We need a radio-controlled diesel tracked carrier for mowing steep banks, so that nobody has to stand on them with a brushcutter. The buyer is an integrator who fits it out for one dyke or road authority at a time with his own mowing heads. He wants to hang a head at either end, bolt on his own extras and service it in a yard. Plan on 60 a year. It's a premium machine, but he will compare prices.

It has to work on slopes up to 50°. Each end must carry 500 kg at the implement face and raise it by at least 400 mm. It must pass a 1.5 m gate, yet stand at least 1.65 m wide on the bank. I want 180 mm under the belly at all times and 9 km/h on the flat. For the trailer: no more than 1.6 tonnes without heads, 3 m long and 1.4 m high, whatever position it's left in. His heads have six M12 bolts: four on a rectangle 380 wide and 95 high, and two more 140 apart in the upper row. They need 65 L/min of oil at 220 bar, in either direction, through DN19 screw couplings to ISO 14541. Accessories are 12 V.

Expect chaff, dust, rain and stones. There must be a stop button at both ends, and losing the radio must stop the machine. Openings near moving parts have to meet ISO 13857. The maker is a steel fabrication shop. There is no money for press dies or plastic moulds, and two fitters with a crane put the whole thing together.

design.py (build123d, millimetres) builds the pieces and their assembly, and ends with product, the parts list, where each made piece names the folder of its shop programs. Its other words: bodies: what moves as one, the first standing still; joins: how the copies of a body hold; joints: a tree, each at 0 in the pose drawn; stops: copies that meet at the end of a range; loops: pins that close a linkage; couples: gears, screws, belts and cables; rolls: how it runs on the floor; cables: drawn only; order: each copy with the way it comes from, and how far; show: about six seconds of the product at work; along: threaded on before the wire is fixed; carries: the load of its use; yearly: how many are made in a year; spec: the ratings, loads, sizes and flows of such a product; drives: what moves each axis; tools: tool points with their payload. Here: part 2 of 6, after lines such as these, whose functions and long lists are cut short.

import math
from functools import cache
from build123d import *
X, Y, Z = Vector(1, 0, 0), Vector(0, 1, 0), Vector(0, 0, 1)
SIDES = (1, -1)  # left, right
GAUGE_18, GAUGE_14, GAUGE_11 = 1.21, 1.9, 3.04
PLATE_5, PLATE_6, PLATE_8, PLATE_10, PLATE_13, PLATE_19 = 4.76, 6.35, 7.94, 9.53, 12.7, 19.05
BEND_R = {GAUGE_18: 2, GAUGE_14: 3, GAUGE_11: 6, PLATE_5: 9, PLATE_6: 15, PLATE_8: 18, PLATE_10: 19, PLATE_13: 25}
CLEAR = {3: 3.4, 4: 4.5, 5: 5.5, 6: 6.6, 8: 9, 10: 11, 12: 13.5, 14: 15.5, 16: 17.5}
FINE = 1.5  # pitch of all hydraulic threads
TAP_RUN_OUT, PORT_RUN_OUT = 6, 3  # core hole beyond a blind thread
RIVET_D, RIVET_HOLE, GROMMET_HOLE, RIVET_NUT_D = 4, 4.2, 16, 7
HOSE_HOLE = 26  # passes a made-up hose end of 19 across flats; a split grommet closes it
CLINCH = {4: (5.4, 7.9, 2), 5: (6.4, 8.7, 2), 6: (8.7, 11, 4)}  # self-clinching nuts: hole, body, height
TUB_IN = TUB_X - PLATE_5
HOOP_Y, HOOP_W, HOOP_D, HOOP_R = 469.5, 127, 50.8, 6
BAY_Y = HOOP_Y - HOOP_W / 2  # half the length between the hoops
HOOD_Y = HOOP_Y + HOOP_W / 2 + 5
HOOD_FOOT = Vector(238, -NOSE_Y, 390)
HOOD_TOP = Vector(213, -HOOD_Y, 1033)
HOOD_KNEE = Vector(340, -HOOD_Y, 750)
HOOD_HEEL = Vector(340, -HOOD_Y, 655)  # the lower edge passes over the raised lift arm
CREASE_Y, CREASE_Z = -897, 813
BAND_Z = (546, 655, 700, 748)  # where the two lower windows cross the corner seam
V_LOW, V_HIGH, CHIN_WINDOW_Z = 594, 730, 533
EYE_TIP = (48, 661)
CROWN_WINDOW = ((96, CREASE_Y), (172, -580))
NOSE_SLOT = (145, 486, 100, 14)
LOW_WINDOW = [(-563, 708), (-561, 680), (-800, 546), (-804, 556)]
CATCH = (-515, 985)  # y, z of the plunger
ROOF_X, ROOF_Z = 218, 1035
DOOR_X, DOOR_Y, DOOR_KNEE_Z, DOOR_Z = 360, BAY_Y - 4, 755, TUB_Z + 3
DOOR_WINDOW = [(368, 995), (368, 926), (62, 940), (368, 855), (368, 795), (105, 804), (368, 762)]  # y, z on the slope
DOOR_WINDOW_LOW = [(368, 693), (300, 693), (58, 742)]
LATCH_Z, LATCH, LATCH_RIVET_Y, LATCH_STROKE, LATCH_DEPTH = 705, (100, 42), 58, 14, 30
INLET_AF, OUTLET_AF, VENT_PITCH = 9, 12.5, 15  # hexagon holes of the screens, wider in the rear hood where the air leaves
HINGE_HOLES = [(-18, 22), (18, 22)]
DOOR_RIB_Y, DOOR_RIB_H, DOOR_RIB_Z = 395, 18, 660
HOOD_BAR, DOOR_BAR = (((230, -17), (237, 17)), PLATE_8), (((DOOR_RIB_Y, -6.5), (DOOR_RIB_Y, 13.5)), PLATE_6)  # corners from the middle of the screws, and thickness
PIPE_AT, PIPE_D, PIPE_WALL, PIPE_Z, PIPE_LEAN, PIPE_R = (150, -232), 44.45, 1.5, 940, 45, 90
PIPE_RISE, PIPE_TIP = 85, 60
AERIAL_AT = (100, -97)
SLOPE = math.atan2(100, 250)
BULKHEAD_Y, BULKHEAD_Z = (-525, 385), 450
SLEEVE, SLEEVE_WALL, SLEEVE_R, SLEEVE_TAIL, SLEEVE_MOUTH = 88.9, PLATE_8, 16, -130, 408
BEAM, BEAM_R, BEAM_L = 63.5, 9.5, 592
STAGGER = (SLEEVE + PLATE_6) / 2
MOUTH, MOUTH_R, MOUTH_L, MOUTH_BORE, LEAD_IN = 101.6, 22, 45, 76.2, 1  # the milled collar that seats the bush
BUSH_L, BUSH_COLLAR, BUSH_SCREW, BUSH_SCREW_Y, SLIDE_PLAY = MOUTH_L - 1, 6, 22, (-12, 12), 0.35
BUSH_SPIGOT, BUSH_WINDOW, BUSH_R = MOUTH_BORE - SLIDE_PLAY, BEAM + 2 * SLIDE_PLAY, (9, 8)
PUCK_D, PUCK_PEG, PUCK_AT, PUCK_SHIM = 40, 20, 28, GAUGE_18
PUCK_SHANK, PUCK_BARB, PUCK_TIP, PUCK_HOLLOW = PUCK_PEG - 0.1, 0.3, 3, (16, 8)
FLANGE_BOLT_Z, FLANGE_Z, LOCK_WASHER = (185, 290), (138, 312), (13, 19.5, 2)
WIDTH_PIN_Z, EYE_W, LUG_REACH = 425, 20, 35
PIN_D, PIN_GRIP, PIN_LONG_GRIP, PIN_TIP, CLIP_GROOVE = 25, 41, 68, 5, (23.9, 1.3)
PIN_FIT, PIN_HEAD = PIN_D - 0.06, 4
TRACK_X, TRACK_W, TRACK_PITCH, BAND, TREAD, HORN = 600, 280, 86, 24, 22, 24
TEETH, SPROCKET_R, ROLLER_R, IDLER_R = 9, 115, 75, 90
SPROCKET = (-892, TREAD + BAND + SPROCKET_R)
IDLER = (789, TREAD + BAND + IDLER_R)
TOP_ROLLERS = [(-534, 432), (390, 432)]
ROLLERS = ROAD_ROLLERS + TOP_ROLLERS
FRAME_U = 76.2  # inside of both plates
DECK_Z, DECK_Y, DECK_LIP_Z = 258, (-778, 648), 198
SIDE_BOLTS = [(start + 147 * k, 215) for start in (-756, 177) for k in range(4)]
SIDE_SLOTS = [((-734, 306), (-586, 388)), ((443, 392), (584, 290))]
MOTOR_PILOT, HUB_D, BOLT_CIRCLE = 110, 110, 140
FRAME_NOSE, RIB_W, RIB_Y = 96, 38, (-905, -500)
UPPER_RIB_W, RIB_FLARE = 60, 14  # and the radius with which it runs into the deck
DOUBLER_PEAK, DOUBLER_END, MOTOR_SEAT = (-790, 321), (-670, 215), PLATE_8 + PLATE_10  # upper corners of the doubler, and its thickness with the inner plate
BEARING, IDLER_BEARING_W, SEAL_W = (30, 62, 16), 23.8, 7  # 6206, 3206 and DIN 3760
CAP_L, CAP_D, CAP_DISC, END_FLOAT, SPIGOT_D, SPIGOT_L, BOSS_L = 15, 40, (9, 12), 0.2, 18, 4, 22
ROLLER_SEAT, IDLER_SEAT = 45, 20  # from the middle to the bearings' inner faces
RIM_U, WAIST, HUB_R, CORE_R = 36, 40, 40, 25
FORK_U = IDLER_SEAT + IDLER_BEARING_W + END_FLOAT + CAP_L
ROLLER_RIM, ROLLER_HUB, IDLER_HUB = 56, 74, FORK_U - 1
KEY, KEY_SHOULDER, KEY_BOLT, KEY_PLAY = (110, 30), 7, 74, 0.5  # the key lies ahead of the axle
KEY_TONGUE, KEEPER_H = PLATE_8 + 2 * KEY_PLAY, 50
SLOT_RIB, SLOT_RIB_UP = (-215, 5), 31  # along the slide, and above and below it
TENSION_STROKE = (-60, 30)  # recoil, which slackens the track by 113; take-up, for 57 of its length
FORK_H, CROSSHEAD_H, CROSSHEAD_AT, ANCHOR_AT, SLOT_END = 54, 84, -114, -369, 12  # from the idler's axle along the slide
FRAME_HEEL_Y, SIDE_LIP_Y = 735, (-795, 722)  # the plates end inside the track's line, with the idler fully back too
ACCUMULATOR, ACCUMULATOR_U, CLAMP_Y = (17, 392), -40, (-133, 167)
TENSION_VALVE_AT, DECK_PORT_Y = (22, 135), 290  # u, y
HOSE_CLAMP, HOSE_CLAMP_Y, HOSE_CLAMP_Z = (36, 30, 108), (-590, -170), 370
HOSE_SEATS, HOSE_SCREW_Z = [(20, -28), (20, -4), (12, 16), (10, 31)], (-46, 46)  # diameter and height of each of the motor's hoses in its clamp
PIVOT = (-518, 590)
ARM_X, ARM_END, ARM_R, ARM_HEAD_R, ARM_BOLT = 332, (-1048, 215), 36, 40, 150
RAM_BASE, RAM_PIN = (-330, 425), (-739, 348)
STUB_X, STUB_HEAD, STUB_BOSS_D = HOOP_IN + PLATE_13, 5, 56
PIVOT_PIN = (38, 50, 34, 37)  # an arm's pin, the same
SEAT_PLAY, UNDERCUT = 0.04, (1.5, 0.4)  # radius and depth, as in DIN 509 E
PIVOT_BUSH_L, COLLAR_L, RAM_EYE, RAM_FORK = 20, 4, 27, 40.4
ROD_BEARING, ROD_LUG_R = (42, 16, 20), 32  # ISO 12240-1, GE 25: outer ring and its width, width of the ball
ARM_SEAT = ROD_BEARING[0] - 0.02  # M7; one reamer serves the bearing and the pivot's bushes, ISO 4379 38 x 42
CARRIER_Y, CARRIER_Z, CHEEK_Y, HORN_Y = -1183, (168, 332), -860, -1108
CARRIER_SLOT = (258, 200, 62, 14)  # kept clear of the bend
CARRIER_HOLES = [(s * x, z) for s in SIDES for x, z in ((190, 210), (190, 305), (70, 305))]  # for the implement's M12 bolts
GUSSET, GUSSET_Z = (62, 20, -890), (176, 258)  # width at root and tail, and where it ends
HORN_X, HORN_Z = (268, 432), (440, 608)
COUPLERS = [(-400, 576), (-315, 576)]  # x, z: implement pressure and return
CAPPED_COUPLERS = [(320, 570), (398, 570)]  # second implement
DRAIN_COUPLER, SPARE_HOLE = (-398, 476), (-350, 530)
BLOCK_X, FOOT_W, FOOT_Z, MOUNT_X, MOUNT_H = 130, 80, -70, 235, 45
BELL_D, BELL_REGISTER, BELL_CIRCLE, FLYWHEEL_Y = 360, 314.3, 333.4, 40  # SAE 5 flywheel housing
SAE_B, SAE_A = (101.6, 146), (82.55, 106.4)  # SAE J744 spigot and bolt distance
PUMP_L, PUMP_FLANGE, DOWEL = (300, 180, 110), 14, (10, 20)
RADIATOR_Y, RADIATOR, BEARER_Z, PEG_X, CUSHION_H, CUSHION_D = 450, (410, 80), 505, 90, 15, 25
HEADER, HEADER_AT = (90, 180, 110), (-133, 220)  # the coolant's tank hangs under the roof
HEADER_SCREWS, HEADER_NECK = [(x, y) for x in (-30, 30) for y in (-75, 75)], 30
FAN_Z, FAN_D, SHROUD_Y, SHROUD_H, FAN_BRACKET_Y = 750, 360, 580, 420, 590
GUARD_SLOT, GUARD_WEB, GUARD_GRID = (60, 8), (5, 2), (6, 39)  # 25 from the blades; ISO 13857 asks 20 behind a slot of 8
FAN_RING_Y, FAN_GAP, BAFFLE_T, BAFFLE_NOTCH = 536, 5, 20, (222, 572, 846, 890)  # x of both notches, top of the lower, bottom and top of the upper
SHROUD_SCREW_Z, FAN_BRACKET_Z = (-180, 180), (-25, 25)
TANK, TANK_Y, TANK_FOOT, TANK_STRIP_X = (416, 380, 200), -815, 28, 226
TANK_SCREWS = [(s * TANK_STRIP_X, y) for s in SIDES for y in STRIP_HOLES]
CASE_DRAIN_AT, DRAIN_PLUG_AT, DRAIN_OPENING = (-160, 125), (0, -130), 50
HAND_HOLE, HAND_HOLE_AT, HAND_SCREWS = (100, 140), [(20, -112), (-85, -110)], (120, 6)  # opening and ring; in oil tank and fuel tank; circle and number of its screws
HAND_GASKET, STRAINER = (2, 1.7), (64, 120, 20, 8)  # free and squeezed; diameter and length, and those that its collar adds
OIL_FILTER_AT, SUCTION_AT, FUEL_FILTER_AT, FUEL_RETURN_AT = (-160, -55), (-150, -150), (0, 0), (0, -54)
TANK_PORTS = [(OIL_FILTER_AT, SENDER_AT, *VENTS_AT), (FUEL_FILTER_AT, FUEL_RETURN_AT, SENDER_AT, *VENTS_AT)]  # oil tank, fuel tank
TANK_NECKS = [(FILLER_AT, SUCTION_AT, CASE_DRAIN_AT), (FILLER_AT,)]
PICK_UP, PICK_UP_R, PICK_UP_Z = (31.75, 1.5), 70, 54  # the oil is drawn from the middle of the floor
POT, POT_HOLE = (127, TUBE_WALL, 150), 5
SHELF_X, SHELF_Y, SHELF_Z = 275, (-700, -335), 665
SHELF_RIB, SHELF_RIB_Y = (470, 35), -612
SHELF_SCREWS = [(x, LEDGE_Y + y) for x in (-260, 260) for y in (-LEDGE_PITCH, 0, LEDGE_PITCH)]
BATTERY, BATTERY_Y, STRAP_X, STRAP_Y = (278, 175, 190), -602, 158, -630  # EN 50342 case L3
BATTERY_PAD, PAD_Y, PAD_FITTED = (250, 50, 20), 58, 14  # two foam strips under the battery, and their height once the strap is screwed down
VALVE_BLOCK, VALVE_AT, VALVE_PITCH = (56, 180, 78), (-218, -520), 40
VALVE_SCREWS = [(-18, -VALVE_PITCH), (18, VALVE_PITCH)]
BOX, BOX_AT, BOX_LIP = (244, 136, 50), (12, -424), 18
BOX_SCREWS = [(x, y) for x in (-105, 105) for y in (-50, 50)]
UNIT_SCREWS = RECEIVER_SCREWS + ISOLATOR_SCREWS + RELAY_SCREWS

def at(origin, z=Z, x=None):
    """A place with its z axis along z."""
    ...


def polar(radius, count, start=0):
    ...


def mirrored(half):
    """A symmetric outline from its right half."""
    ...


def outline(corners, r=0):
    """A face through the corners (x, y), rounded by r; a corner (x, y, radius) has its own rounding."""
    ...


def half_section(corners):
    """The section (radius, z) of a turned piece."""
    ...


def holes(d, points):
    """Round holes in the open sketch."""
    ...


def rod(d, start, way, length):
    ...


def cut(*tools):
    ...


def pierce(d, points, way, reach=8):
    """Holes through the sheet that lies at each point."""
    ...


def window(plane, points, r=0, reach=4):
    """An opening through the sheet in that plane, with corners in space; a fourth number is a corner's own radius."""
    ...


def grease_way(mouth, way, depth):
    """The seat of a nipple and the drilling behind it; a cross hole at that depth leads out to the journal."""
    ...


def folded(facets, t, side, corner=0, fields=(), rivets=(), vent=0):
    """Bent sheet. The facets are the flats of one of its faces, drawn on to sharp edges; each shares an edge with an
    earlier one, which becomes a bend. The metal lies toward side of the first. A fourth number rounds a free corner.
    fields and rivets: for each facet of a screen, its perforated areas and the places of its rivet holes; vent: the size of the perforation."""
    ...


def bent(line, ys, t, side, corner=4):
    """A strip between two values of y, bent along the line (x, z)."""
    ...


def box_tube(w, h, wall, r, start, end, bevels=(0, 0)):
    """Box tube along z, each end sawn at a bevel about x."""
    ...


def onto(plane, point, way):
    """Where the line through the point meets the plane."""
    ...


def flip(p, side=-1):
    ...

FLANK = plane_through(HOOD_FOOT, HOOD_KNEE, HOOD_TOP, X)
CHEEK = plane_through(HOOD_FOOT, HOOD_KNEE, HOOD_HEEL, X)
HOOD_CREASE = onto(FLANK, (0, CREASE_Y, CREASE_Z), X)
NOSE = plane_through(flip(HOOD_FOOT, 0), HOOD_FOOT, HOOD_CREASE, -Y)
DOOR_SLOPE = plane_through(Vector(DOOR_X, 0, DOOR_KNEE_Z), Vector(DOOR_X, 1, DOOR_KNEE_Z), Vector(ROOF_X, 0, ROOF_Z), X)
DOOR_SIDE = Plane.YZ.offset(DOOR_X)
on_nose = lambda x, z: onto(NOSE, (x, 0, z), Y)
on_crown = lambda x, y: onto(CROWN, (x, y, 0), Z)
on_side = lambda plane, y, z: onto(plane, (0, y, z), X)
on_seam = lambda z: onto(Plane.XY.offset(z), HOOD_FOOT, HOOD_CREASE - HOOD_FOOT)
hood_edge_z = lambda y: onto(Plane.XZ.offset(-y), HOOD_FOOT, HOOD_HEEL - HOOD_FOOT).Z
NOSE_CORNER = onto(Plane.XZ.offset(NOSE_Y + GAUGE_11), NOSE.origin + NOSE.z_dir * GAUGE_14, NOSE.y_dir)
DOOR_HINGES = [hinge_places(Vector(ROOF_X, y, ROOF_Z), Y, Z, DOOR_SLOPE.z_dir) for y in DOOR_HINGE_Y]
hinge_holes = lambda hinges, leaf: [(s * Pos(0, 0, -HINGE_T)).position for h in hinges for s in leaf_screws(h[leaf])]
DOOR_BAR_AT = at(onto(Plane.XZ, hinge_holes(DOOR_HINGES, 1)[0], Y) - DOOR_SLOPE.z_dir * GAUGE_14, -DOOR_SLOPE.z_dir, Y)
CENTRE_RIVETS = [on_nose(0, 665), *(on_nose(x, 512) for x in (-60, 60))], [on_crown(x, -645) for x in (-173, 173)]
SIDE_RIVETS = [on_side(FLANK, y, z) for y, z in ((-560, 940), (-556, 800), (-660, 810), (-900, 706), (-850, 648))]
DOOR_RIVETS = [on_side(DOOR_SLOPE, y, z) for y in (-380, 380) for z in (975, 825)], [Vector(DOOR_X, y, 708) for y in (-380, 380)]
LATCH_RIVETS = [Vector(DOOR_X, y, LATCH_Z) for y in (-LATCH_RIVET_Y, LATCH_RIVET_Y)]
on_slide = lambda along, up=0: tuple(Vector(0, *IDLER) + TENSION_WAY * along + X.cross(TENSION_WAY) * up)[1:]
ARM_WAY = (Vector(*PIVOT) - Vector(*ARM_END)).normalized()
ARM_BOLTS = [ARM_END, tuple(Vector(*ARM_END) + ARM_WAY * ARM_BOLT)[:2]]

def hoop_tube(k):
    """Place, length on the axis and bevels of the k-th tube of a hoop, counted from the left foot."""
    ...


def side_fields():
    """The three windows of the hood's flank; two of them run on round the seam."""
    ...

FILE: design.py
@cache
def make_hood_side(side=1):
    upper, middle, lower = side_fields()
    notch = lambda w: [w[0], (*w[1], 6), (*w[2], 6), w[3]]
    flank = [HOOD_FOOT, HOOD_KNEE, HOOD_TOP, HOOD_CREASE, *notch(upper), *notch(middle)]
    with BuildPart() as panel:
        add(folded([flank, [HOOD_FOOT, HOOD_KNEE, (*HOOD_HEEL, 8)]], GAUGE_14, X))
        window(FLANK, lower, 4)
        window(CHEEK, [on_side(CHEEK, y, z) for y, z in LOW_WINDOW], 3)
        pierce(RIVET_HOLE, SIDE_RIVETS, FLANK.z_dir)
        if side < 0:
            mirror(about=Plane.YZ, mode=Mode.REPLACE)
    return panel.part


@cache
def make_hood_tongue():
    """Reaches under the hoop for the plunger"""
    y, z = CATCH
    root = [tuple(on_crown(0, v))[1:] for v in (-HOOD_Y - 1, -HOOD_Y - 24)]
    with BuildPart() as tongue:
        with BuildSketch():
            add(outline([*root, (y - 10, z - 20, 10), (y + 20, z - 6, 10), (y + 6, z + 16, 10)]))
            with Locations(CATCH):
                SlotOverall(14, 8, rotation=math.degrees(math.atan2(z - NOSE_CORNER.Z, y - NOSE_CORNER.Y)), mode=Mode.SUBTRACT)  # points at the hinges
        extrude(amount=PLATE_6)
    return tongue.part


@cache
def make_hinge_bar(sizes, hinges):
    """Welded inside a hood or door, and tapped for its hinges."""
    corners, thickness = sizes
    with BuildPart() as bar:
        with BuildSketch():
            add(outline(mirrored(list(corners))))
            holes(5, [(middle + x, 0) for middle in hinges for x, _ in HINGE_HOLES])
        extrude(amount=thickness)
    return bar.part


@cache
def make_centre_screen(vent=INLET_AF):
    inset = lambda p: tuple(p - X * 3)
    top = onto(Plane.XZ.offset(-CROWN_WINDOW[1][1] - 12), HOOD_CREASE, HOOD_TOP - HOOD_CREASE)
    seam = [on_seam(z) - X * 6 for z in BAND_Z]
    fields = [[flip(seam[0]), on_nose(0, CHIN_WINDOW_Z), seam[0], seam[1], on_nose(0, V_LOW), flip(seam[1])]]
    fields += [[flip(p, s) for p in (seam[2], seam[3], on_nose(*EYE_TIP))] for s in SIDES]
    fields += [[on_nose(0, V_HIGH), *(on_nose(s * CROWN_WINDOW[0][0], CREASE_Z - 8) for s in SIDES)]]
    crown = [on_crown(s * x, y + dy) for s, k, dy in ((1, 0, 8), (1, 1, 0), (-1, 1, 0), (-1, 0, 8)) for x, y in [CROWN_WINDOW[k]]]
    with BuildPart() as screen:
        add(folded([mirrored([inset(on_seam(NOSE_SLOT[1] - 18)), inset(HOOD_CREASE)]), mirrored([inset(HOOD_CREASE), inset(top)])], GAUGE_18, -NOSE.z_dir, fields=[fields, [crown]], rivets=CENTRE_RIVETS, vent=vent), clean=False)
    return screen.part


@cache
def make_side_screen(side=1, vent=INLET_AF):
    back, fold = -HOOD_Y - 7, HOOD_KNEE - HOOD_FOOT
    on_fold = lambda y: onto(Plane.XZ.offset(-y), HOOD_FOOT, fold)
    behind = lambda p: on_side(FLANK, p.Y + 4, p.Z - 2)
    flank = [behind(on_seam(BAND_Z[0] - 14)), on_fold(-900), on_fold(back), on_side(FLANK, back, HOOD_TOP.Z - 12), behind(HOOD_CREASE)]
    cheek = [on_fold(-900), on_fold(back), *(on_side(CHEEK, y, hood_edge_z(y) + 5) for y in (back, -900))]
    upper, middle, lower = side_fields()
    fields = [[behind(w[0]), w[1], w[2], behind(w[3])] for w in (upper, middle)] + [lower]
    with BuildPart() as screen:
        add(folded([flank, cheek], GAUGE_18, -X, fields=[fields, []], rivets=[SIDE_RIVETS, []], vent=vent) if side > 0 else make_side_screen(1, vent).solid().mirror(Plane.YZ), clean=False)
    return screen.part


def door_fields():
    slope, low = mirrored(DOOR_WINDOW), mirrored(DOOR_WINDOW_LOW)
    edge = DOOR_WINDOW[0][0]
    slope[len(DOOR_WINDOW):len(DOOR_WINDOW)] = [(edge, DOOR_KNEE_Z - 6), (-edge, DOOR_KNEE_Z - 6)]
    return [on_side(DOOR_SLOPE, *p) for p in slope], [on_side(DOOR_SIDE, *p) for p in [(edge, DOOR_KNEE_Z + 6), *low, (-edge, DOOR_KNEE_Z + 6)]]


@cache
def make_door():
    top = Vector(ROOF_X, 0, ROOF_Z) - DOOR_SLOPE.y_dir * 3
    slope, low = door_fields()
    with BuildPart() as door:
        add(bent([(DOOR_X, DOOR_Z), (DOOR_X, DOOR_KNEE_Z), (top.X, top.Z)], (-DOOR_Y, DOOR_Y), GAUGE_14, -X, 6))
        window(DOOR_SLOPE, [(*p, 1.5 * (p.Z > DOOR_WINDOW[-1][1] + 1)) for p in slope])
        window(DOOR_SIDE, [(*p, 3 * (p.Z < DOOR_KNEE_Z)) for p in low])
        with BuildSketch(DOOR_SIDE):
            with Locations((0, LATCH_Z)):
                RectangleRounded(LATCH[0] + 0.6, LATCH[1] + 0.6, 4)
        extrude(amount=-GAUGE_14, mode=Mode.SUBTRACT)
        pierce(CLEAR[5], hinge_holes(DOOR_HINGES, 1), DOOR_SLOPE.z_dir)
        pierce(RIVET_HOLE, DOOR_RIVETS[0], DOOR_SLOPE.z_dir)
        pierce(RIVET_HOLE, DOOR_RIVETS[1] + LATCH_RIVETS, X)
    return door.part


@cache
def make_door_rib():
    """Runs down each edge of the door from its hinge bar"""
    ((_, top), _), thickness = DOOR_BAR
    inside = lambda down, depth: (DOOR_BAR_AT * Pos(0, down, depth)).position
    knee = lambda depth: onto(DOOR_SIDE.offset(-GAUGE_14 - depth), inside(0, depth), DOOR_SLOPE.y_dir)
    corners = [(inside(top, 0), 0), (knee(0), 4), (Vector(DOOR_X - GAUGE_14, 0, DOOR_RIB_Z), 0), (Vector(DOOR_X - GAUGE_14 - thickness, 0, DOOR_RIB_Z), 3), (knee(DOOR_RIB_H), 20), (inside(top + 30, DOOR_RIB_H), 20), (inside(top, thickness), 0)]
    with BuildPart() as rib:
        with BuildSketch():
            add(outline([(p.X, p.Z, r) for p, r in corners]))
        extrude(amount=PLATE_5)
    return rib.part


@cache
def make_door_screen():
    slope_in, side_in = DOOR_SLOPE.offset(-GAUGE_14), DOOR_SIDE.offset(-GAUGE_14)
    knee, half = onto(side_in, slope_in.origin, slope_in.y_dir), DOOR_Y - 10
    fold = [knee + Y * half, knee - Y * half]
    top = DOOR_WINDOW[0][1] + 8
    skirt = mirrored([(half, 682), (290, 682), (70, 730)])
    field = [on_side(DOOR_SLOPE, *p) for p in mirrored(DOOR_WINDOW)]
    low = [[on_side(DOOR_SIDE, s * y, z) for y, z in [(DOOR_WINDOW[0][0], DOOR_KNEE_Z - 9), *DOOR_WINDOW_LOW[:2], (80, DOOR_KNEE_Z - 9)]] for s in SIDES]
    with BuildPart() as screen:
        add(folded([[*fold, on_side(slope_in, -half, top), on_side(slope_in, half, top)], [fold[1], fold[0], *(on_side(side_in, *p) for p in skirt)]], GAUGE_18, -X, fields=[[field], low], rivets=DOOR_RIVETS, vent=INLET_AF), clean=False)
    return screen.part


@cache
def make_roof():
    with BuildPart() as roof:
        with BuildSketch():
            RectangleRounded(2 * ROOF_X - 4, 2 * BAY_Y - 14, 5)
            holes(CLEAR[5], [(s * p.X, p.Y) for p in hinge_holes(DOOR_HINGES, 0) for s in SIDES])
            holes(PIPE_D + 30, [PIPE_AT])  # the engine rocks on its mounts
            holes(10.5, [AERIAL_AT])
            holes(HEADER_NECK + 18, [HEADER_AT])
            holes(CLEAR[6], [(HEADER_AT[0] + x, HEADER_AT[1] + y) for x, y in HEADER_SCREWS])
        extrude(amount=GAUGE_14)
    return roof.part


# ---------------------------------------------------------------- Width slides


@cache
def make_beam():
    with BuildPart() as beam:
        add(box_tube(BEAM, BEAM, PLATE_6, BEAM_R, 0, BEAM_L, (0, -math.degrees(SLOPE))))
        for way in (X, Y):
            pierce(PUCK_PEG, [(0, 0, PUCK_AT)], way, BEAM)
    return beam.part


@cache
def make_beam_flange():
    """Its screws go in from the hull's side, where a key reaches them on the finished machine."""
    with BuildPart() as flange:
        with BuildSketch():
            add(outline(mirrored([(STAGGER + 18, z) for z in FLANGE_Z]), 12))
            holes(CLEAR[12], [(y, z) for y in (-STAGGER, STAGGER) for z in FLANGE_BOLT_Z])
        extrude(amount=PLATE_13)
    return flange.part


@cache
def make_slide_bush():
    """Guides and wipes the beam in the sleeve's mouth."""
    with BuildPart() as bush:
        with BuildSketch():
            RectangleRounded(SLEEVE, SLEEVE, SLEEVE_R)
        extrude(amount=BUSH_COLLAR)
        with BuildSketch():
            RectangleRounded(BUSH_SPIGOT, BUSH_SPIGOT, BUSH_R[0])
        extrude(amount=-BUSH_L)
        chamfer(bush.faces().sort_by(Axis.Z)[0].edges(), LEAD_IN)
        with BuildSketch():
            RectangleRounded(BUSH_WINDOW, BUSH_WINDOW, BUSH_R[1])
        extrude(amount=BUSH_L, both=True, mode=Mode.SUBTRACT)
        pierce(10.5, [(0, y, -BUSH_SCREW) for y in BUSH_SCREW_Y], X, SLEEVE)
    return bush.part


@cache
def make_wear_puck():
    """Its hollow peg snaps behind the beam's wall."""
    h, peg, barb, grip = (SLEEVE - BEAM) / 2 - SLEEVE_WALL - PUCK_SHIM - SLIDE_PLAY, PUCK_SHANK / 2, PUCK_PEG / 2 + PUCK_BARB, PLATE_6 + PUCK_SHIM + 0.3
    tip, (hollow, depth) = -grip - PUCK_TIP, PUCK_HOLLOW
    with BuildPart() as puck:
        revolve(half_section([(0, tip + depth), (hollow / 2, tip + depth), (hollow / 2, tip), (peg - 0.5, tip), (barb, -grip - 0.5), (barb, -grip), (peg, -grip), (peg, 0),
                              (PUCK_D / 2, 0), (PUCK_D / 2, h - 1.5), (PUCK_D / 2 - 3, h), (0, h)]), Axis.Z)
    return puck.part


@cache
def make_puck_shim():
    """Cut from the gauge that suits the tubes as rolled, and changed for a thicker one as the puck wears."""
    with BuildPart() as shim:
        with BuildSketch():
            Circle(PUCK_D / 2)
            Circle(PUCK_PEG / 2 + 0.5, mode=Mode.SUBTRACT)
        extrude(amount=PUCK_SHIM)
    return shim.part


@cache
def make_rod_lug():
    with BuildPart() as lug:
        with BuildSketch():
            add(outline([(LUG_REACH, -34), (LUG_REACH, 34), (-24, 23, 22), (-24, -23, 22)]))
            holes(PIN_D, [(0, 0)])
        extrude(amount=PLATE_10)
    return lug.part


@cache
def make_clevis_pin(grip=PIN_GRIP, greased=True):
    r, (groove, width) = PIN_FIT / 2, CLIP_GROOVE  # DIN 471 groove
    with BuildPart() as pin:
        revolve(half_section([(0, PIN_HEAD), (15, PIN_HEAD), (15.5, PIN_HEAD - 0.5), (15.5, 0), (r, 0), (r, -grip), (groove / 2, -grip), (groove / 2, -grip - width), (r, -grip - width), (r, 1 - grip - PIN_TIP), (r - 1, -grip - PIN_TIP), (0, -grip - PIN_TIP)]), Axis.Z)
        if greased:
            grease_way((0, 0, PIN_HEAD), -Z, PIN_HEAD + RAM_FORK / 2)
    return pin.part


# ---------------------------------------------------------------- Crawler units


def key_slot():
    """Corners of the open slot in which the tensioner's key runs, from its upper lip to its lower."""
    half, front = (KEY[1] + KEY_PLAY) / 2, TENSION_STROKE[0] - (KEY[0] + KEY_BOLT) / 2 - 4
    return [(*on_slide(along, up), r) for along, up, r in ((SLOT_END, half + 24, 14), (SLOT_END, half, 3), (front, half, 3), (front, -half, 3), (SLOT_END, -half, 3), (SLOT_END, -half - 30, 14))]


@cache
def make_inner_plate():
    (y, z), (front, rear), nose = SPROCKET, TOP_ROLLERS, FRAME_NOSE
    with BuildPart() as plate:
        with BuildSketch():
            add(outline([(y - nose, z - nose, nose), (y - nose, z + 56, nose), (front[0], front[1] + 45, 40), (rear[0] + 12, rear[1] + 45, 40), (IDLER[0] - 15, 200, 30), *key_slot(), (FRAME_HEEL_Y, z - nose, 30)]))
            for corners in ([(-360, 328), (-190, 328), (-190, 432), (-440, 432)], [(-90, 275), (120, 275), (120, 345), (-90, 345)], [(205, 328), (315, 328), (315, 425), (205, 425)],
                            [(-315, 95), (-200, 95), (-200, 225), (-315, 225)], [(-65, 95), (140, 95), (140, 225), (-65, 225)]):
                add(outline(corners, 20), mode=Mode.SUBTRACT)
            holes(MOTOR_PILOT + 0.4, [SPROCKET])
            holes(CLEAR[12], [(y + dy, z + dz) for dy, dz in polar(BOLT_CIRCLE / 2, 6)])
            holes(SPIGOT_D + 0.5, ROLLERS)
            holes(CLEAR[12], [(middle + k * 2 * STAGGER, height) for middle in BULKHEAD_Y for k in (-1, 0, 1) for height in FLANGE_BOLT_Z])
            holes(CLEAR[8], [(v, ACCUMULATOR[1] + dz) for v in CLAMP_Y for dz in (-34, 34)])
            holes(6, [(v, HOSE_CLAMP_Z + dz) for v in HOSE_CLAMP_Y for dz in HOSE_SCREW_Z])
        extrude(amount=PLATE_8)
    return plate.part


@cache
def make_motor_doubler():
    """Welded all round on the back of the inner plate, it spreads the pull of the track from the overhung motor to both ribs"""
    (y, z), nose = SPROCKET, FRAME_NOSE - PLATE_8
    with BuildPart() as doubler:
        with BuildSketch():
            add(outline([(y - nose, z - nose, nose), (y - nose, z + 52, nose), DOUBLER_PEAK, DOUBLER_END, (DOUBLER_END[0], z - nose, 3)], 40))
            holes(MOTOR_PILOT + 1, [SPROCKET])
            holes(CLEAR[12], [(y + dy, z + dz) for dy, dz in polar(BOLT_CIRCLE / 2, 6)] + ROLLERS[:1])
        extrude(amount=PLATE_10)
    return doubler.part


@cache
def make_motor_rib(end, tapered):
    """Carries the twist of the overhung motor back to the deck or the front beam"""
    start, toe = RIB_Y[0], UPPER_RIB_W + RIB_FLARE + 2
    taper = [(end, 8), (end - 120, RIB_W), (start + 30, RIB_W)]
    flare = [(end, toe), (end - 3, toe), (end - 3, UPPER_RIB_W, RIB_FLARE), (start + UPPER_RIB_W - 8, UPPER_RIB_W, 30)]
    with BuildPart() as rib:
        with BuildSketch():
            add(outline([(start, 0), (end, 0), *(taper if tapered else flare), (start, 8)]))
        extrude(amount=PLATE_8)
    return rib.part


@cache
def make_slot_rib():
    """Stiffens a lip of the inner plate's slot, which takes the idler's side load"""
    start, end = SLOT_RIB
    with BuildPart() as rib:
        with BuildSketch():
            add(outline([(start, 0), (end, 0), (end, 8), (end - 70, RIB_W), (start + 30, RIB_W), (start, 8)]))
        extrude(amount=PLATE_8)
    return rib.part


@cache
def make_lashing_eye():
    """For the trailer's chains and the winch"""
    with BuildPart() as lug:
        with BuildSketch():
            add(outline(mirrored([(55, 0), (20, 52, 24)])))
            holes(28, [(0, 23)])
        extrude(amount=PLATE_13)
    return lug.part


@cache
def make_hose_guard():
    """Covers the motor's hoses between their two clamps"""
    (depth, width, height), (front, rear) = HOSE_CLAMP, HOSE_CLAMP_Y
    top = height / 2 + 2 * BEND_R[GAUGE_11]
    with BuildPart() as guard:
        add(bent([(depth, -height / 2), (depth, top), (depth - 18, top)], ((front - rear - width) / 2, (rear - front + width) / 2), GAUGE_11, X))
        pierce(CLEAR[6], [(depth, s * (rear - front) / 2, z) for s in SIDES for z in HOSE_SCREW_Z], X)
    return guard.part


@cache
def make_side_plate(side=1):
    """The black outer plate with its two peaks and a lip that sheds the dirt."""
    (y, z), (front, rear) = SPROCKET, TOP_ROLLERS
    nose, fold, lip = 88, 90, SIDE_LIP_Y
    corners = [(y - nose, z - nose, nose), (y - nose, z + 52, nose), (front[0] + 8, front[1] + 50, 34), (-333, DECK_Z, 10), (137, DECK_Z, 10), (rear[0], rear[1] + 50, 34), (IDLER[0] - 20, 205, 20), (IDLER[0], 176, 10), *key_slot(),
               (lip[1] + 22, z - nose, 8), (lip[1] + 10, fold + 10, 2), (lip[1], fold + 10, 2), (lip[1], fold, 0), (lip[0], fold, 0), (lip[0], fold + 10, 2), (lip[0] - 10, fold + 10, 2), (lip[0] - 22, z - nose, 8)]
    with BuildPart() as plate:
        add(folded([[(0, *c) for c in corners], [(0, lip[0], fold), (0, lip[1], fold), (22, lip[1] - 25, fold - 22, 12), (22, lip[0] + 25, fold - 22, 12)]], PLATE_5, X))
        with BuildSketch(Plane.YZ):
            for a, b in SIDE_SLOTS:
                SlotCenterPoint((Vector(*a) + Vector(*b)) / 2, b, 20)
            for d, points in ((HUB_D + 10, [SPROCKET]), (SPIGOT_D + 0.5, ROLLERS), (CLEAR[10], SIDE_BOLTS)):
                with Locations(*points):
                    Circle(d / 2)
        extrude(amount=PLATE_5, mode=Mode.SUBTRACT)
        if side < 0:
            mirror(about=Plane.YZ, mode=Mode.REPLACE)
    return plate.part


@cache
def make_deck(side=1):
    with BuildPart() as deck:
        add(bent([(-FRAME_U, DECK_Z), (FRAME_U, DECK_Z), (FRAME_U, DECK_LIP_Z)], DECK_Y, PLATE_5, -Z))
        pierce(CLEAR[10], [(FRAME_U, *p) for p in SIDE_BOLTS], X)
        pierce(CLINCH[6][0], [(TENSION_VALVE_AT[0], TENSION_VALVE_AT[1] + dy, DECK_Z) for dy in (-45, 45)], Z)
        pierce(HOSE_HOLE, [(0, DECK_PORT_Y, DECK_Z)], Z)  # for the tension hose
        if side < 0:
            mirror(about=Plane.YZ, mode=Mode.REPLACE)
    return deck.part


@cache
def make_tension_anchor():
    """Spans from the inner plate to the deck's lip, square to the slide."""
    top, lip = 30, FRAME_U - PLATE_5
    with BuildPart() as anchor:
        with BuildSketch():
            add(outline([(-FRAME_U, -top), (-30, top - CROSSHEAD_H), (30, top - CROSSHEAD_H), (lip, -top), (lip, top - 10), (lip - 10, top), (-FRAME_U, top)]))
            holes(CLEAR[12], [(0, 0)])
        extrude(amount=PLATE_19)
    return anchor.part


@cache
def make_sprocket():
    """Star sprocket: its teeth reach into the windows of the track, whose links lie in the gaps."""
    root, tip, corners = SPROCKET_R, SPROCKET_R + BAND - 3, []
    for k in range(TEETH):
        corners += [(*tuple(Vector(w, -h).rotate(Axis.Z, 360 * k / TEETH))[:2], r) for w, h, r in ((-18, math.sqrt(root**2 - 18**2), 5), (-6, tip, 5), (6, tip, 5), (18, math.sqrt(root**2 - 18**2), 5))]
    with BuildPart() as sprocket:
        with BuildSketch():
            add(outline(corners))
            Circle(root)
            Circle(HUB_D / 2 + 0.2, mode=Mode.SUBTRACT)
            holes(CLEAR[14], polar(BOLT_CIRCLE / 2, 5, 90))
        extrude(amount=PLATE_19)
    return sprocket.part


def bore_half(seat, hub):
    """Half a wheel's bore, from the hub's face inward."""
    bore = BEARING[1] / 2 - 0.01  # M7, for the ring that turns
    return [(bore + 0.6, hub), (bore, hub - 0.6), (bore, seat), (CORE_R, seat)]


def both_ends(half):
    return half + [(r, -z, *rounding) for r, z, *rounding in reversed(half)]


# Half the sections of the twin-rim wheels, from the waist round to the bore
ROLLER_HALF = [(ROLLER_R - WAIST, RIM_U - 7, 6), (ROLLER_R - 1, RIM_U), (ROLLER_R, RIM_U + 3), (ROLLER_R, ROLLER_RIM - 3), (ROLLER_R - 1, ROLLER_RIM), (HUB_R, ROLLER_RIM + 7, 4), (HUB_R, ROLLER_HUB), *bore_half(ROLLER_SEAT, ROLLER_HUB)]
IDLER_HALF = [(IDLER_R - WAIST, RIM_U), (IDLER_R - 2, RIM_U), (IDLER_R, RIM_U + 2), (IDLER_R, IDLER_HUB - 2), (IDLER_R - 2, IDLER_HUB), *bore_half(IDLER_SEAT, IDLER_HUB)]


@cache
def make_roller():
    with BuildPart() as roller:
        revolve(half_section(both_ends(ROLLER_HALF)), Axis.Z)
    return roller.part


@cache
def make_idler():
    with BuildPart() as idler:
        revolve(half_section(both_ends(IDLER_HALF)), Axis.Z)
    return idler.part


AXLE_THREAD = 28


def axle_half(seat, width, spigot):
    """The inner rings slide on the axle, and float between its shoulders and the caps."""
    end, shoulder, r = seat + width + END_FLOAT + CAP_L, seat - END_FLOAT, BEARING[0] / 2 - 0.005  # g6
    return [(17, shoulder), (r, shoulder), (r, end - 1), (r - 1, end), (SPIGOT_D / 2, end), (SPIGOT_D / 2, end + spigot - 0.5), (SPIGOT_D / 2 - 0.5, end + spigot)]


def axle(seat, width, spigot):
    half = axle_half(seat, width, spigot)
    end = half[-1][1]
    with BuildPart() as shaft:
        revolve(half_section(both_ends([*half, (6, end), (6, end - AXLE_THREAD), (5.1, end - AXLE_THREAD), (5.1, end - AXLE_THREAD - TAP_RUN_OUT), (0, end - AXLE_THREAD - TAP_RUN_OUT - 3)])), Axis.Z)
    return shaft.part


@cache
def make_roller_axle():
    return axle(ROLLER_SEAT, BEARING[2], SPIGOT_L)


@cache
def make_idler_axle():
    return axle(IDLER_SEAT, IDLER_BEARING_W, PLATE_10 - 0.5)


@cache
def make_dirt_cap():
    """Pressed on the axle: the seal runs on its sleeve, and its disc forms a labyrinth with the wheel's bore."""
    bore, r, rim, (near, far) = BEARING[0] / 2 - 0.02, CAP_D / 2, BEARING[1] / 2 - 0.5, CAP_DISC
    with BuildPart() as cap:
        revolve(half_section([(bore, 0.5), (bore + 0.5, 0), (r - 0.6, 0), (r, 1), (r, near), (rim, near), (rim, far), (r, far), (r, CAP_L), (bore, CAP_L)]), Axis.Z)
    return cap.part


@cache
def make_axle_boss():
    """Stands under the road roller's outer bolt, to lengthen it."""
    with BuildPart() as boss:
        revolve(half_section([(CLEAR[12] / 2, 0), (18, 0), (18, BOSS_L - 2), (16, BOSS_L), (CLEAR[12] / 2, BOSS_L)]), Axis.Z)
    return boss.part


@cache
def make_fork_arm():
    """The idler's axle slides in from the rear, and the track presses it to the end of the slot."""
    half = FORK_H / 2
    with BuildPart() as arm:
        with BuildSketch():
            add(outline([(CROSSHEAD_AT, -half), (half, -half, 14), (half, half, 14), (CROSSHEAD_AT, half)]))
            SlotCenterPoint((half, 0), (0, 0), SPIGOT_D + 0.4, mode=Mode.SUBTRACT)
            holes(8, [(-KEY_BOLT, 0)])
        extrude(amount=PLATE_10)
    return arm.part


@cache
def make_crosshead():
    with BuildPart() as head:
        with BuildSketch():
            add(outline(mirrored([(20, -CROSSHEAD_H / 2), (FORK_U, -FORK_H / 2), (FORK_U, FORK_H / 2), (20, CROSSHEAD_H / 2)])))
            holes(CLEAR[12], [(0, 0)])
        extrude(amount=PLATE_19)
    return head.part


KEY_T = FRAME_U - FORK_U - PLATE_10 - KEY_PLAY  # the key's shoulder, which runs on the inside of the plate


@cache
def make_slide_key():
    with BuildPart() as key:
        with BuildSketch():
            Rectangle(KEY[0], KEY[1] + 2 * KEY_SHOULDER)
        extrude(amount=KEY_T)
        with BuildSketch(Plane.XY.offset(KEY_T)):
            Rectangle(*KEY)
        extrude(amount=KEY_TONGUE)
        pierce(CLEAR[12], [(KEY_BOLT / 2, 0, 0)], Z, 25)
        pierce(CLEAR[8], [(-KEY_BOLT / 2, 0, 0)], Z, 25)
    return key.part


@cache
def make_keeper():
    """Bolted on the inboard key, it runs on the back of the inner plate, which so holds the idler both ways"""
    with BuildPart() as keeper:
        with BuildSketch():
            RectangleRounded(KEY[0], KEEPER_H, 6)
            holes(CLEAR[12], [(KEY_BOLT / 2, 0)])
            holes(CLEAR[8], [(-KEY_BOLT / 2, 0)])
        extrude(amount=PLATE_6)
    return keeper.part


# ---------------------------------------------------------------- Lifts


@cache
def make_lift_arm():
    """High-strength plate, for the side load of an implement on a bank."""
    pivot, end, pin, up = Vector(*PIVOT), Vector(*ARM_END), Vector(*RAM_PIN), Vector(-ARM_WAY.Y, ARM_WAY.X)
    foot = lambda along: end + ARM_WAY * ((pin - end).dot(ARM_WAY) + along) - up * ARM_R
    corners = [(pivot + (ARM_WAY + up) * ARM_HEAD_R, ARM_R), (end + (up - ARM_WAY) * ARM_R, ARM_R), (end - (up + ARM_WAY) * ARM_R, ARM_R), (foot(-150), 80),
               (pin - ARM_WAY * 12 - up * ROD_LUG_R, ROD_LUG_R - 1), (pin + ARM_WAY * 22 - up * ROD_LUG_R, ROD_LUG_R - 1), (foot(52), 20), (pivot + (ARM_WAY - up) * ARM_HEAD_R, ARM_R)]
    with BuildPart() as arm:
        with BuildSketch():
            add(outline([(p.X, p.Y, r) for p, r in corners]))
            holes(ARM_SEAT, [PIVOT, RAM_PIN])
            holes(CLEAR[16], ARM_BOLTS)
        extrude(amount=PLATE_19)
    return arm.part


@cache
def make_pivot_bush():
    """One from each end of the arm's hub, and the grease goes round between the two; the press closes the bore to 0.1 of play.
    The pair is 49 long, and bears the side load of 500 kg on a bank of 50 degrees with 32 MPa."""
    bore, seat, length, collar = PIVOT_PIN[0] / 2 + 0.08, ARM_SEAT / 2 + 0.04, PIVOT_BUSH_L, PIVOT_PIN[0] / 2 + 7
    with BuildPart() as bush:
        revolve(half_section([(bore, -COLLAR_L), (collar, -COLLAR_L), (collar, 0), (seat, 0), (seat, length - 1), (seat - 0.6, length), (bore + 0.5, length), (bore, length - 0.5)]), Axis.Z)
    return bush.part


STUB_THREAD = 28


@cache
def make_stub_pin(sizes):
    """Pivot of an arm or of a lift cylinder: one bolt draws its shoulder against post or boss."""
    (journal, length, hole, reach), (relief, depth) = sizes, UNDERCUT
    seat, r, head, floor, top = (hole - SEAT_PLAY) / 2, journal / 2, journal / 2 + 6.5, STUB_THREAD - reach, length + STUB_HEAD
    with BuildPart() as pin:
        revolve(half_section([(0, top), (head - 1, top), (head, top - 1), (head, length), (r, length), (r, 0.3), (r - 0.3, 0), (seat, 0), (seat, 1 - reach), (seat - 1, -reach),
                              (6, -reach), (6, floor), (5.1, floor), (5.1, floor + TAP_RUN_OUT), (0, floor + TAP_RUN_OUT + 3)]), Axis.Z)
        with Locations((0, 0, -relief)):
            Torus(seat - depth + relief, relief, mode=Mode.SUBTRACT)
        grease_way((0, 0, top), -Z, top - length / 2)
    return pin.part


@cache
def make_carrier_face():
    """The implement plate, bent round into two cheeks."""
    low, high = CARRIER_Z
    facets = [mirrored([(ARM_X, CARRIER_Y, low), (ARM_X, CARRIER_Y, high)])]
    facets += [[(s * ARM_X, CARRIER_Y, low), (s * ARM_X, CARRIER_Y, high), (s * ARM_X, CHEEK_Y, high, 25), (s * ARM_X, CHEEK_Y, low + 8, 15), (s * ARM_X, HORN_Y, low)] for s in SIDES]
    x, z, length, height = CARRIER_SLOT
    with BuildPart() as face:
        add(folded(facets, PLATE_8, Y))
        with BuildSketch(Plane.XZ.offset(-CARRIER_Y)):
            with Locations((-x, z), (x, z)):
                SlotOverall(length, height)  # for the implement's catches
            with Locations(*CARRIER_HOLES):
                Circle(6.5)
        extrude(amount=-PLATE_8, mode=Mode.SUBTRACT)
        for s in SIDES:
            with BuildSketch(Plane.YZ.offset(s * ARM_X)):
                SlotCenterPoint((-1065, 290), (-1040, 302), 14)
                with Locations(*ARM_BOLTS):
                    Circle(CLEAR[16] / 2)
            extrude(amount=10, both=True, mode=Mode.SUBTRACT)
    return face.part


@cache
def make_carrier_lid():
    half, depth = ARM_X - PLATE_8, HORN_Y - CARRIER_Y - PLATE_6 - PLATE_8
    with BuildPart() as lid:
        with BuildSketch():
            add(outline(mirrored([(half, 0, BEND_R[PLATE_8]), (half, depth)])))
        extrude(amount=PLATE_5)
    return lid.part


@cache
def make_cheek_gusset():
    """Braces a cheek against the horn plate, for the side load"""
    root, tail, end = GUSSET
    with BuildPart() as gusset:
        with BuildSketch():
            add(outline([(0, 0), (root, 0), (root, 30, 20), (tail, end - HORN_Y, 12), (0, end - HORN_Y)]))
        extrude(amount=PLATE_8)
    return gusset.part

@cache
def make_horn_plate():
    """Back of the carrier, scalloped round the hood's hinges, with a horn each side for the oil couplings."""
    (low, high), half = CARRIER_Z, ARM_X - PLATE_8
    scallops = [(205, high + 21, 25), (175, high - 2, 15), (135, high - 2, 15), (110, high + 21, 25), (40, high + 21, 25), (15, high - 2, 15)]
    with BuildPart() as plate:
        with BuildSketch():
            add(outline(mirrored([(half, low), (half, high + 2, 1), (ARM_X + 8, high + 10, 6), (HORN_X[1], HORN_Z[0], 20), (HORN_X[1], HORN_Z[1], 14), (HORN_X[0], HORN_Z[1], 14), (HORN_X[0], high + 60, 60), *scallops])))
            holes(24.5, COUPLERS + CAPPED_COUPLERS)
            holes(16.5, [DRAIN_COUPLER])
            holes(34, [SPARE_HOLE])
            holes(12, [(s * 240, low + 14) for s in SIDES])  # drain the box
        extrude(amount=PLATE_6)
    return plate.part


# ---------------------------------------------------------------- Engine bay


@cache
def make_engine_foot(pad):
    with BuildPart() as foot:
        add(bent([(pad, 10), (pad, FOOT_Z), (MOUNT_X + 36, FOOT_Z)], (-FOOT_W / 2, FOOT_W / 2), PLATE_13, X, 10))
        pierce(CLEAR[10], [(pad, y, -8) for y in (-22, 22)], X, 15)
        pierce(CLEAR[10], [(MOUNT_X, 0, FOOT_Z)], Z, 15)
    return foot.part


BELL_BOLTS, PUMP_SEAT = polar(BELL_CIRCLE / 2, 8, 22.5), SAE_B[0] + 0.04
DOWELS, DOWEL_SEAT = polar((BELL_REGISTER - DOWEL[0]) / 2 - 0.05, 4, 45), DOWEL[0] - 0.03  # they centre the plate in the housing's register


@cache
def make_pump_plate():
    with BuildPart() as plate:
        with BuildSketch():
            Circle(BELL_D / 2 + 6)
            Circle(PUMP_SEAT / 2, mode=Mode.SUBTRACT)
            holes(CLEAR[10], BELL_BOLTS)
            holes(12, polar(SAE_B[1] / 2, 2))
            holes(DOWEL_SEAT, DOWELS)
            holes(60, polar(112, 2, 90))  # the width cylinders' pin is drawn through the lower one
        extrude(amount=PLATE_13)
    return plate.part


@cache
def make_tail_pipe():
    rise, tip = PIPE_RISE, PIPE_TIP
    with BuildPart() as pipe:
        with BuildLine(Plane.YZ) as path:
            straight = Line((0, 0), (0, rise))
            bend = JernArc(straight @ 1, straight % 1, PIPE_R, PIPE_LEAN)
            Line(bend @ 1, bend @ 1 + bend % 1 * tip)
        with BuildSketch():
            Circle(PIPE_D / 2)
            Circle(PIPE_D / 2 - PIPE_WALL, mode=Mode.SUBTRACT)
        sweep(path=path.wire())
    return pipe.part


@cache
def make_shroud():
    """Drawn about the fan's axis; its sides lap the radiator, and its slotted back keeps fingers from the fan."""
    w, h, n = RADIATOR[0] / 2, SHROUD_H / 2, 6
    side_y, lid_y = RADIATOR_Y - SHROUD_Y, RADIATOR_Y + RADIATOR[1] / 2 + 1 - SHROUD_Y
    quarter = [(w, h - n), (w - n, h - n), (w - n, h)]
    half = [(x, -z) for x, z in reversed(quarter)] + quarter
    facets = [[(x, 0, z) for x, z in half + [(-x, -z) for x, z in half]]]
    facets += [[(s * w, 0, n - h), (s * w, 0, h - n), (s * w, side_y, h - n, 5), (s * w, side_y, n - h, 5)] for s in SIDES]
    facets += [[(n - w, 0, s * h), (w - n, 0, s * h), (w - n, lid_y, s * h, 3), (n - w, lid_y, s * h, 3)] for s in SIDES]
    with BuildPart() as shroud:
        add(folded(facets, GAUGE_14, Y))
        with BuildSketch(Plane.XZ):
            with GridLocations(GUARD_SLOT[0] + GUARD_WEB[0], GUARD_SLOT[1] + GUARD_WEB[1], *GUARD_GRID) as grid:
                slots = [p.position for p in grid.local_locations]
            with Locations(*[p for p in slots if abs(p.X) > GUARD_SLOT[0] or abs(p.Y) > 20]):
                Rectangle(*GUARD_SLOT)
            Circle(14)
        extrude(amount=4, both=True, mode=Mode.SUBTRACT)
        pierce(CLEAR[6], [(s * w, side_y + 20, z) for s in SIDES for z in SHROUD_SCREW_Z + FAN_BRACKET_Z], X)
    return shroud.part


@cache
def make_fan_ring():
    """Closes the shroud round the tips of the blades."""
    with BuildPart() as orifice:
        with BuildSketch():
            RectangleRounded(RADIATOR[0], SHROUD_H, 4)
            Circle(FAN_D / 2 + FAN_GAP, mode=Mode.SUBTRACT)
        extrude(amount=GAUGE_14)
    return orifice.part


@cache
def make_air_baffle():
    """Fills the gap between radiator and hull, so that the hot air doesn't come round again; hoses and leads lie in its notches."""
    (x, low, bottom, top), side = BAFFLE_NOTCH, RADIATOR[0] / 2
    slant = Plane((hoop_tube(1)[0] * at((0, -HOOP_D / 2, 0), Y)))
    on_slant = lambda z: (onto(slant, (0, 0, z), X).X, z)
    knee, shoulder = onto(slant, (TUB_IN, 0, 0), Z).Z, FAN_Z + SHROUD_H / 2
    with BuildPart() as baffle:
        with BuildSketch():
            add(outline([(side, BEARER_Z), (x, BEARER_Z), (x, low, 10), (TUB_IN, low), (TUB_IN, knee), on_slant(bottom), (x - 5, bottom, 8), (x - 5, top, 8), on_slant(top), on_slant(shoulder), (side, shoulder)]))
        extrude(amount=BAFFLE_T)
    return baffle.part


@cache
def make_fan_bracket():
    w, depth = RADIATOR[0] / 2 + GAUGE_14, FAN_BRACKET_Y - RADIATOR_Y
    with BuildPart() as bracket:
        add(bent([(-w, -depth), (-w, 0), (w, 0), (w, -depth)], (-42, 42), GAUGE_11, -X, 8))
        pierce(CLEAR[6], [(s * w, y, 20 - depth) for s in SIDES for y in FAN_BRACKET_Z], X)
        pierce(50.4, [(0, 0, 0)], Z)
        pierce(CLEAR[8], [(s * 42, 0, 0) for s in SIDES], Z)
    return bracket.part


TANK_FLOOR, SOCKET_HOLE = 15, 28.4


@cache
def make_tank_tray():
    """Floor and both ends of a tank."""
    w, half, top = TANK[0] / 2, TANK[1] / 2 - 4, TANK[2] - GAUGE_14
    with BuildPart() as tray:
        add(bent([(-half, top), (-half, TANK_FLOOR), (half, TANK_FLOOR), (half, top)], (-w, w), GAUGE_14, X, BEND_R[GAUGE_14]))
        pierce(SOCKET_HOLE, [(DRAIN_PLUG_AT[1], -DRAIN_PLUG_AT[0], TANK_FLOOR)], Z)
    return tray.part


@cache
def make_tank_cover(k):
    """Top, sides and feet of a tank."""
    w, foot, top = TANK[0] / 2, PLATE_10, TANK[2] - GAUGE_14
    with BuildPart() as cover:
        add(bent([(-w - TANK_FOOT - 4, foot), (-w, foot), (-w, top), (w, top), (w, foot), (w + TANK_FOOT + 4, foot)], (-TANK[1] / 2, TANK[1] / 2), GAUGE_14, Z))
        pierce(CLEAR[8], [(*p, foot) for p in TANK_SCREWS], Z)
        pierce(SOCKET_HOLE, [(*p, top) for p in TANK_PORTS[k]], Z)
        pierce(HAND_HOLE[0], [(*HAND_HOLE_AT[k], top)], Z)
        pierce(40.4, [(*p, top) for p in TANK_NECKS[k]], Z)
    return cover.part


@cache
def make_hand_hole_ring(thickness, screw):
    """The tapped ring that is welded round a tank's cleaning opening, or its gasket; the tank's top closes the ring's holes from below."""
    with BuildPart() as flange:
        with BuildSketch():
            Circle(HAND_HOLE[1] / 2)
            Circle(HAND_HOLE[0] / 2, mode=Mode.SUBTRACT)
            holes(screw, polar(HAND_SCREWS[0] / 2, HAND_SCREWS[1]))
        extrude(amount=thickness)
    return flange.part


@cache
def make_hand_hole_lid():
    with BuildPart() as lid:
        with BuildSketch():
            Circle(HAND_HOLE[1] / 2)
            holes(CLEAR[6], polar(HAND_SCREWS[0] / 2, HAND_SCREWS[1]))
        extrude(amount=GAUGE_11)
    return lid.part


@cache
def make_tank_baffle():
    w, low, high = TANK[0] / 2, TANK_FLOOR + GAUGE_14, TANK[2] - 25
    with BuildPart() as baffle:
        with BuildSketch():
            add(outline(mirrored([(w - 45, low), (w - 1, low + 44), (w - 1, high)])))
            holes(50, [(-90, 80), (90, 80)])
        extrude(amount=GAUGE_14)
    return baffle.part


PICK_UP_LEGS = TANK[2] + 15 - PICK_UP_Z - PICK_UP_R, math.hypot(*SUCTION_AT) - PICK_UP_R - STRAINER[1] / 2  # down from inside the neck, and along the floor


@cache
def make_pick_up():
    """Welded in the oil tank's neck; its strainer stays under the oil on a bank of 50 degrees with the tank two thirds full."""
    (d, wall), (drop, run) = PICK_UP, PICK_UP_LEGS
    with BuildPart() as pipe:
        with BuildLine(Plane.XZ) as path:
            straight = Line((0, 0), (0, -drop))
            bend = JernArc(straight @ 1, straight % 1, PICK_UP_R, 90)
            Line(bend @ 1, bend @ 1 + bend % 1 * run)
        with BuildSketch():
            Circle(d / 2)
            Circle(d / 2 - wall, mode=Mode.SUBTRACT)
        sweep(path=path.wire())
    return pipe.part


@cache
def make_swirl_pot():
    """Holds 1.7 litres round the fuel's pick-up in the middle of the floor; the return and one small hole keep it filled."""
    d, wall, height = POT
    with BuildPart() as pot:
        with BuildSketch():
            Circle(d / 2)
            Circle(d / 2 - wall, mode=Mode.SUBTRACT)
        extrude(amount=height)
        pierce(POT_HOLE, [(0, -d / 2, POT_HOLE + 1)], Y)
    return pot.part


SOCKET_H, SOCKET_PORT, NECK_H, NECK_THREAD, NECK_BORE = 16, 22, 45, (45, 2, 16), PICK_UP[0] + 0.25


@cache
def make_tank_socket():
    with BuildPart() as socket:
        revolve(half_section([(SOCKET_PORT / 2, -3), (14, -3), (14, 0), (18, 0), (18, SOCKET_H - 1), (17, SOCKET_H), (SOCKET_PORT / 2, SOCKET_H)]), Axis.Z)  # M22 x 1.5 port
    return socket.part


@cache
def make_filler_neck():
    r, relief = NECK_THREAD[0] / 2, NECK_H - NECK_THREAD[2]
    with BuildPart() as neck:
        revolve(half_section([(NECK_BORE / 2, -3), (20, -3), (20, 0), (r, 0), (r, relief - 4), (r - 1.5, relief - 4), (r - 1.5, relief), (r, relief), (r, NECK_H - 1.5), (r - 1.5, NECK_H), (NECK_BORE / 2, NECK_H)]), Axis.Z)
    return neck.part


@cache
def make_shelf():
    front, rear = SHELF_Y
    plate = lambda y, z, r=0: [(SHELF_X, y, z, r), (-SHELF_X, y, z, r)]
    under = -GAUGE_11
    with BuildPart() as shelf:
        add(folded([plate(front, under) + plate(rear, under)[::-1], plate(front, under) + plate(front, 24, 5)[::-1], plate(rear, under) + plate(rear, 24, 5)[::-1]], GAUGE_11, Z))
        with BuildSketch():
            with Locations((VALVE_AT[0] + 62, VALVE_AT[1] + 5)):
                RectangleRounded(36, 180, 10)
            with Locations((VALVE_AT[0], -385), (187, -378)):
                RectangleRounded(50, 44, 12)
            for d, points in ((CLEAR[8], SHELF_SCREWS + [(VALVE_AT[0] + x, VALVE_AT[1] + y) for x, y in VALVE_SCREWS]), (CLINCH[6][0], [(s * STRAP_X, STRAP_Y) for s in SIDES]),
                              (CLEAR[5], [(BOX_AT[0] + x, BOX_AT[1] + y) for x, y in BOX_SCREWS]), (CLINCH[5][0], UNIT_SCREWS)):
                with Locations(*points):
                    Circle(d / 2)
        extrude(amount=under, mode=Mode.SUBTRACT)
    return shelf.part


@cache
def make_shelf_rib():
    """Carries the battery across to the ledges."""
    length, depth = SHELF_RIB
    with BuildPart() as rib:
        with BuildSketch():
            add(outline(mirrored([(length / 2, 0), (length / 2, -12), (length / 2 - 90, -depth, 30)])))
        extrude(amount=PLATE_5)
    return rib.part


@cache
def make_battery_tray():
    """Its lips keep the battery in place; the strap's screws pass through its ears."""
    w, d, ear = BATTERY[0] / 2 - 4, BATTERY[1] / 2 + 0.5, STRAP_Y - BATTERY_Y
    half = [(w, -d), (w, ear - 14), (STRAP_X + 12, ear - 14), (STRAP_X + 12, ear + 14), (w, ear + 14), (w, d)]
    with BuildPart() as tray:
        add(folded([[(x, y, 0) for x, y in mirrored(half)], *[mirrored([(w, s * d, 0), (w, s * d, PAD_FITTED + 18)]) for s in SIDES]], GAUGE_14, -Z, 4))
        pierce(CLEAR[6], [(s * STRAP_X, ear, 0) for s in SIDES], Z)
    return tray.part


@cache
def make_battery_pad():
    """Presses the battery up against its strap, whatever the height of the case."""
    with BuildPart() as pad:
        with BuildSketch():
            RectangleRounded(*BATTERY_PAD[:2], 5)
        extrude(amount=BATTERY_PAD[2])
    return pad.part


@cache
def make_battery_strap():
    w, h = BATTERY[0] / 2 + BEND_R[GAUGE_14], PAD_FITTED + BATTERY[2]
    with BuildPart() as strap:
        add(bent([(-STRAP_X - 12, 0), (-w, 0), (-w, h), (w, h), (w, 0), (STRAP_X + 12, 0)], (-14, 14), GAUGE_14, Z))
        pierce(CLEAR[6], [(s * STRAP_X, 0, 0) for s in SIDES], Z)
    return strap.part


CAVITY, PORT, GALLERY = (20, 12, 70), (6, 14, 12), (10, 16, 14)  # thread, its depth and the cavity's; passage, thread and its depth
LANDS, REAMING, CONE = [(17, 21.3), (15.5, 38.3), (14, 51.3)], 0.5, math.tan(math.radians(30))  # diameter, and the depth at which its lead-in starts
O_RING_SEAT = 22
BLOCK_THREAD = 16


def port(d, depth, mouth, way):
    cut(rod(d, mouth, way, depth), rod(d - FINE, mouth, way, depth + PORT_RUN_OUT))


def cavity():
    """Half the section of a stepped four-way cavity: each seal passes the ports above it freely, and enters its reamed land over a cone."""
    thread, _, depth = CAVITY
    seat = (O_RING_SEAT - thread) / 2 / CONE
    corners, above = [(0, 0), (O_RING_SEAT / 2, 0), (thread / 2, -seat), (thread / 2, -CAVITY[1]), ((thread - FINE) / 2, -CAVITY[1])], thread - FINE
    for (d, start), end in zip(LANDS, [start for _, start in LANDS[1:]] + [depth]):
        corners += [(above / 2, -start), (d / 2, -start - (above - d) / 2 / CONE), (d / 2, 0.5 - end), ((d - REAMING) / 2, 0.5 - end)]
        above = d - REAMING
    return half_section(corners + [(above / 2, -depth), (0, -depth)])
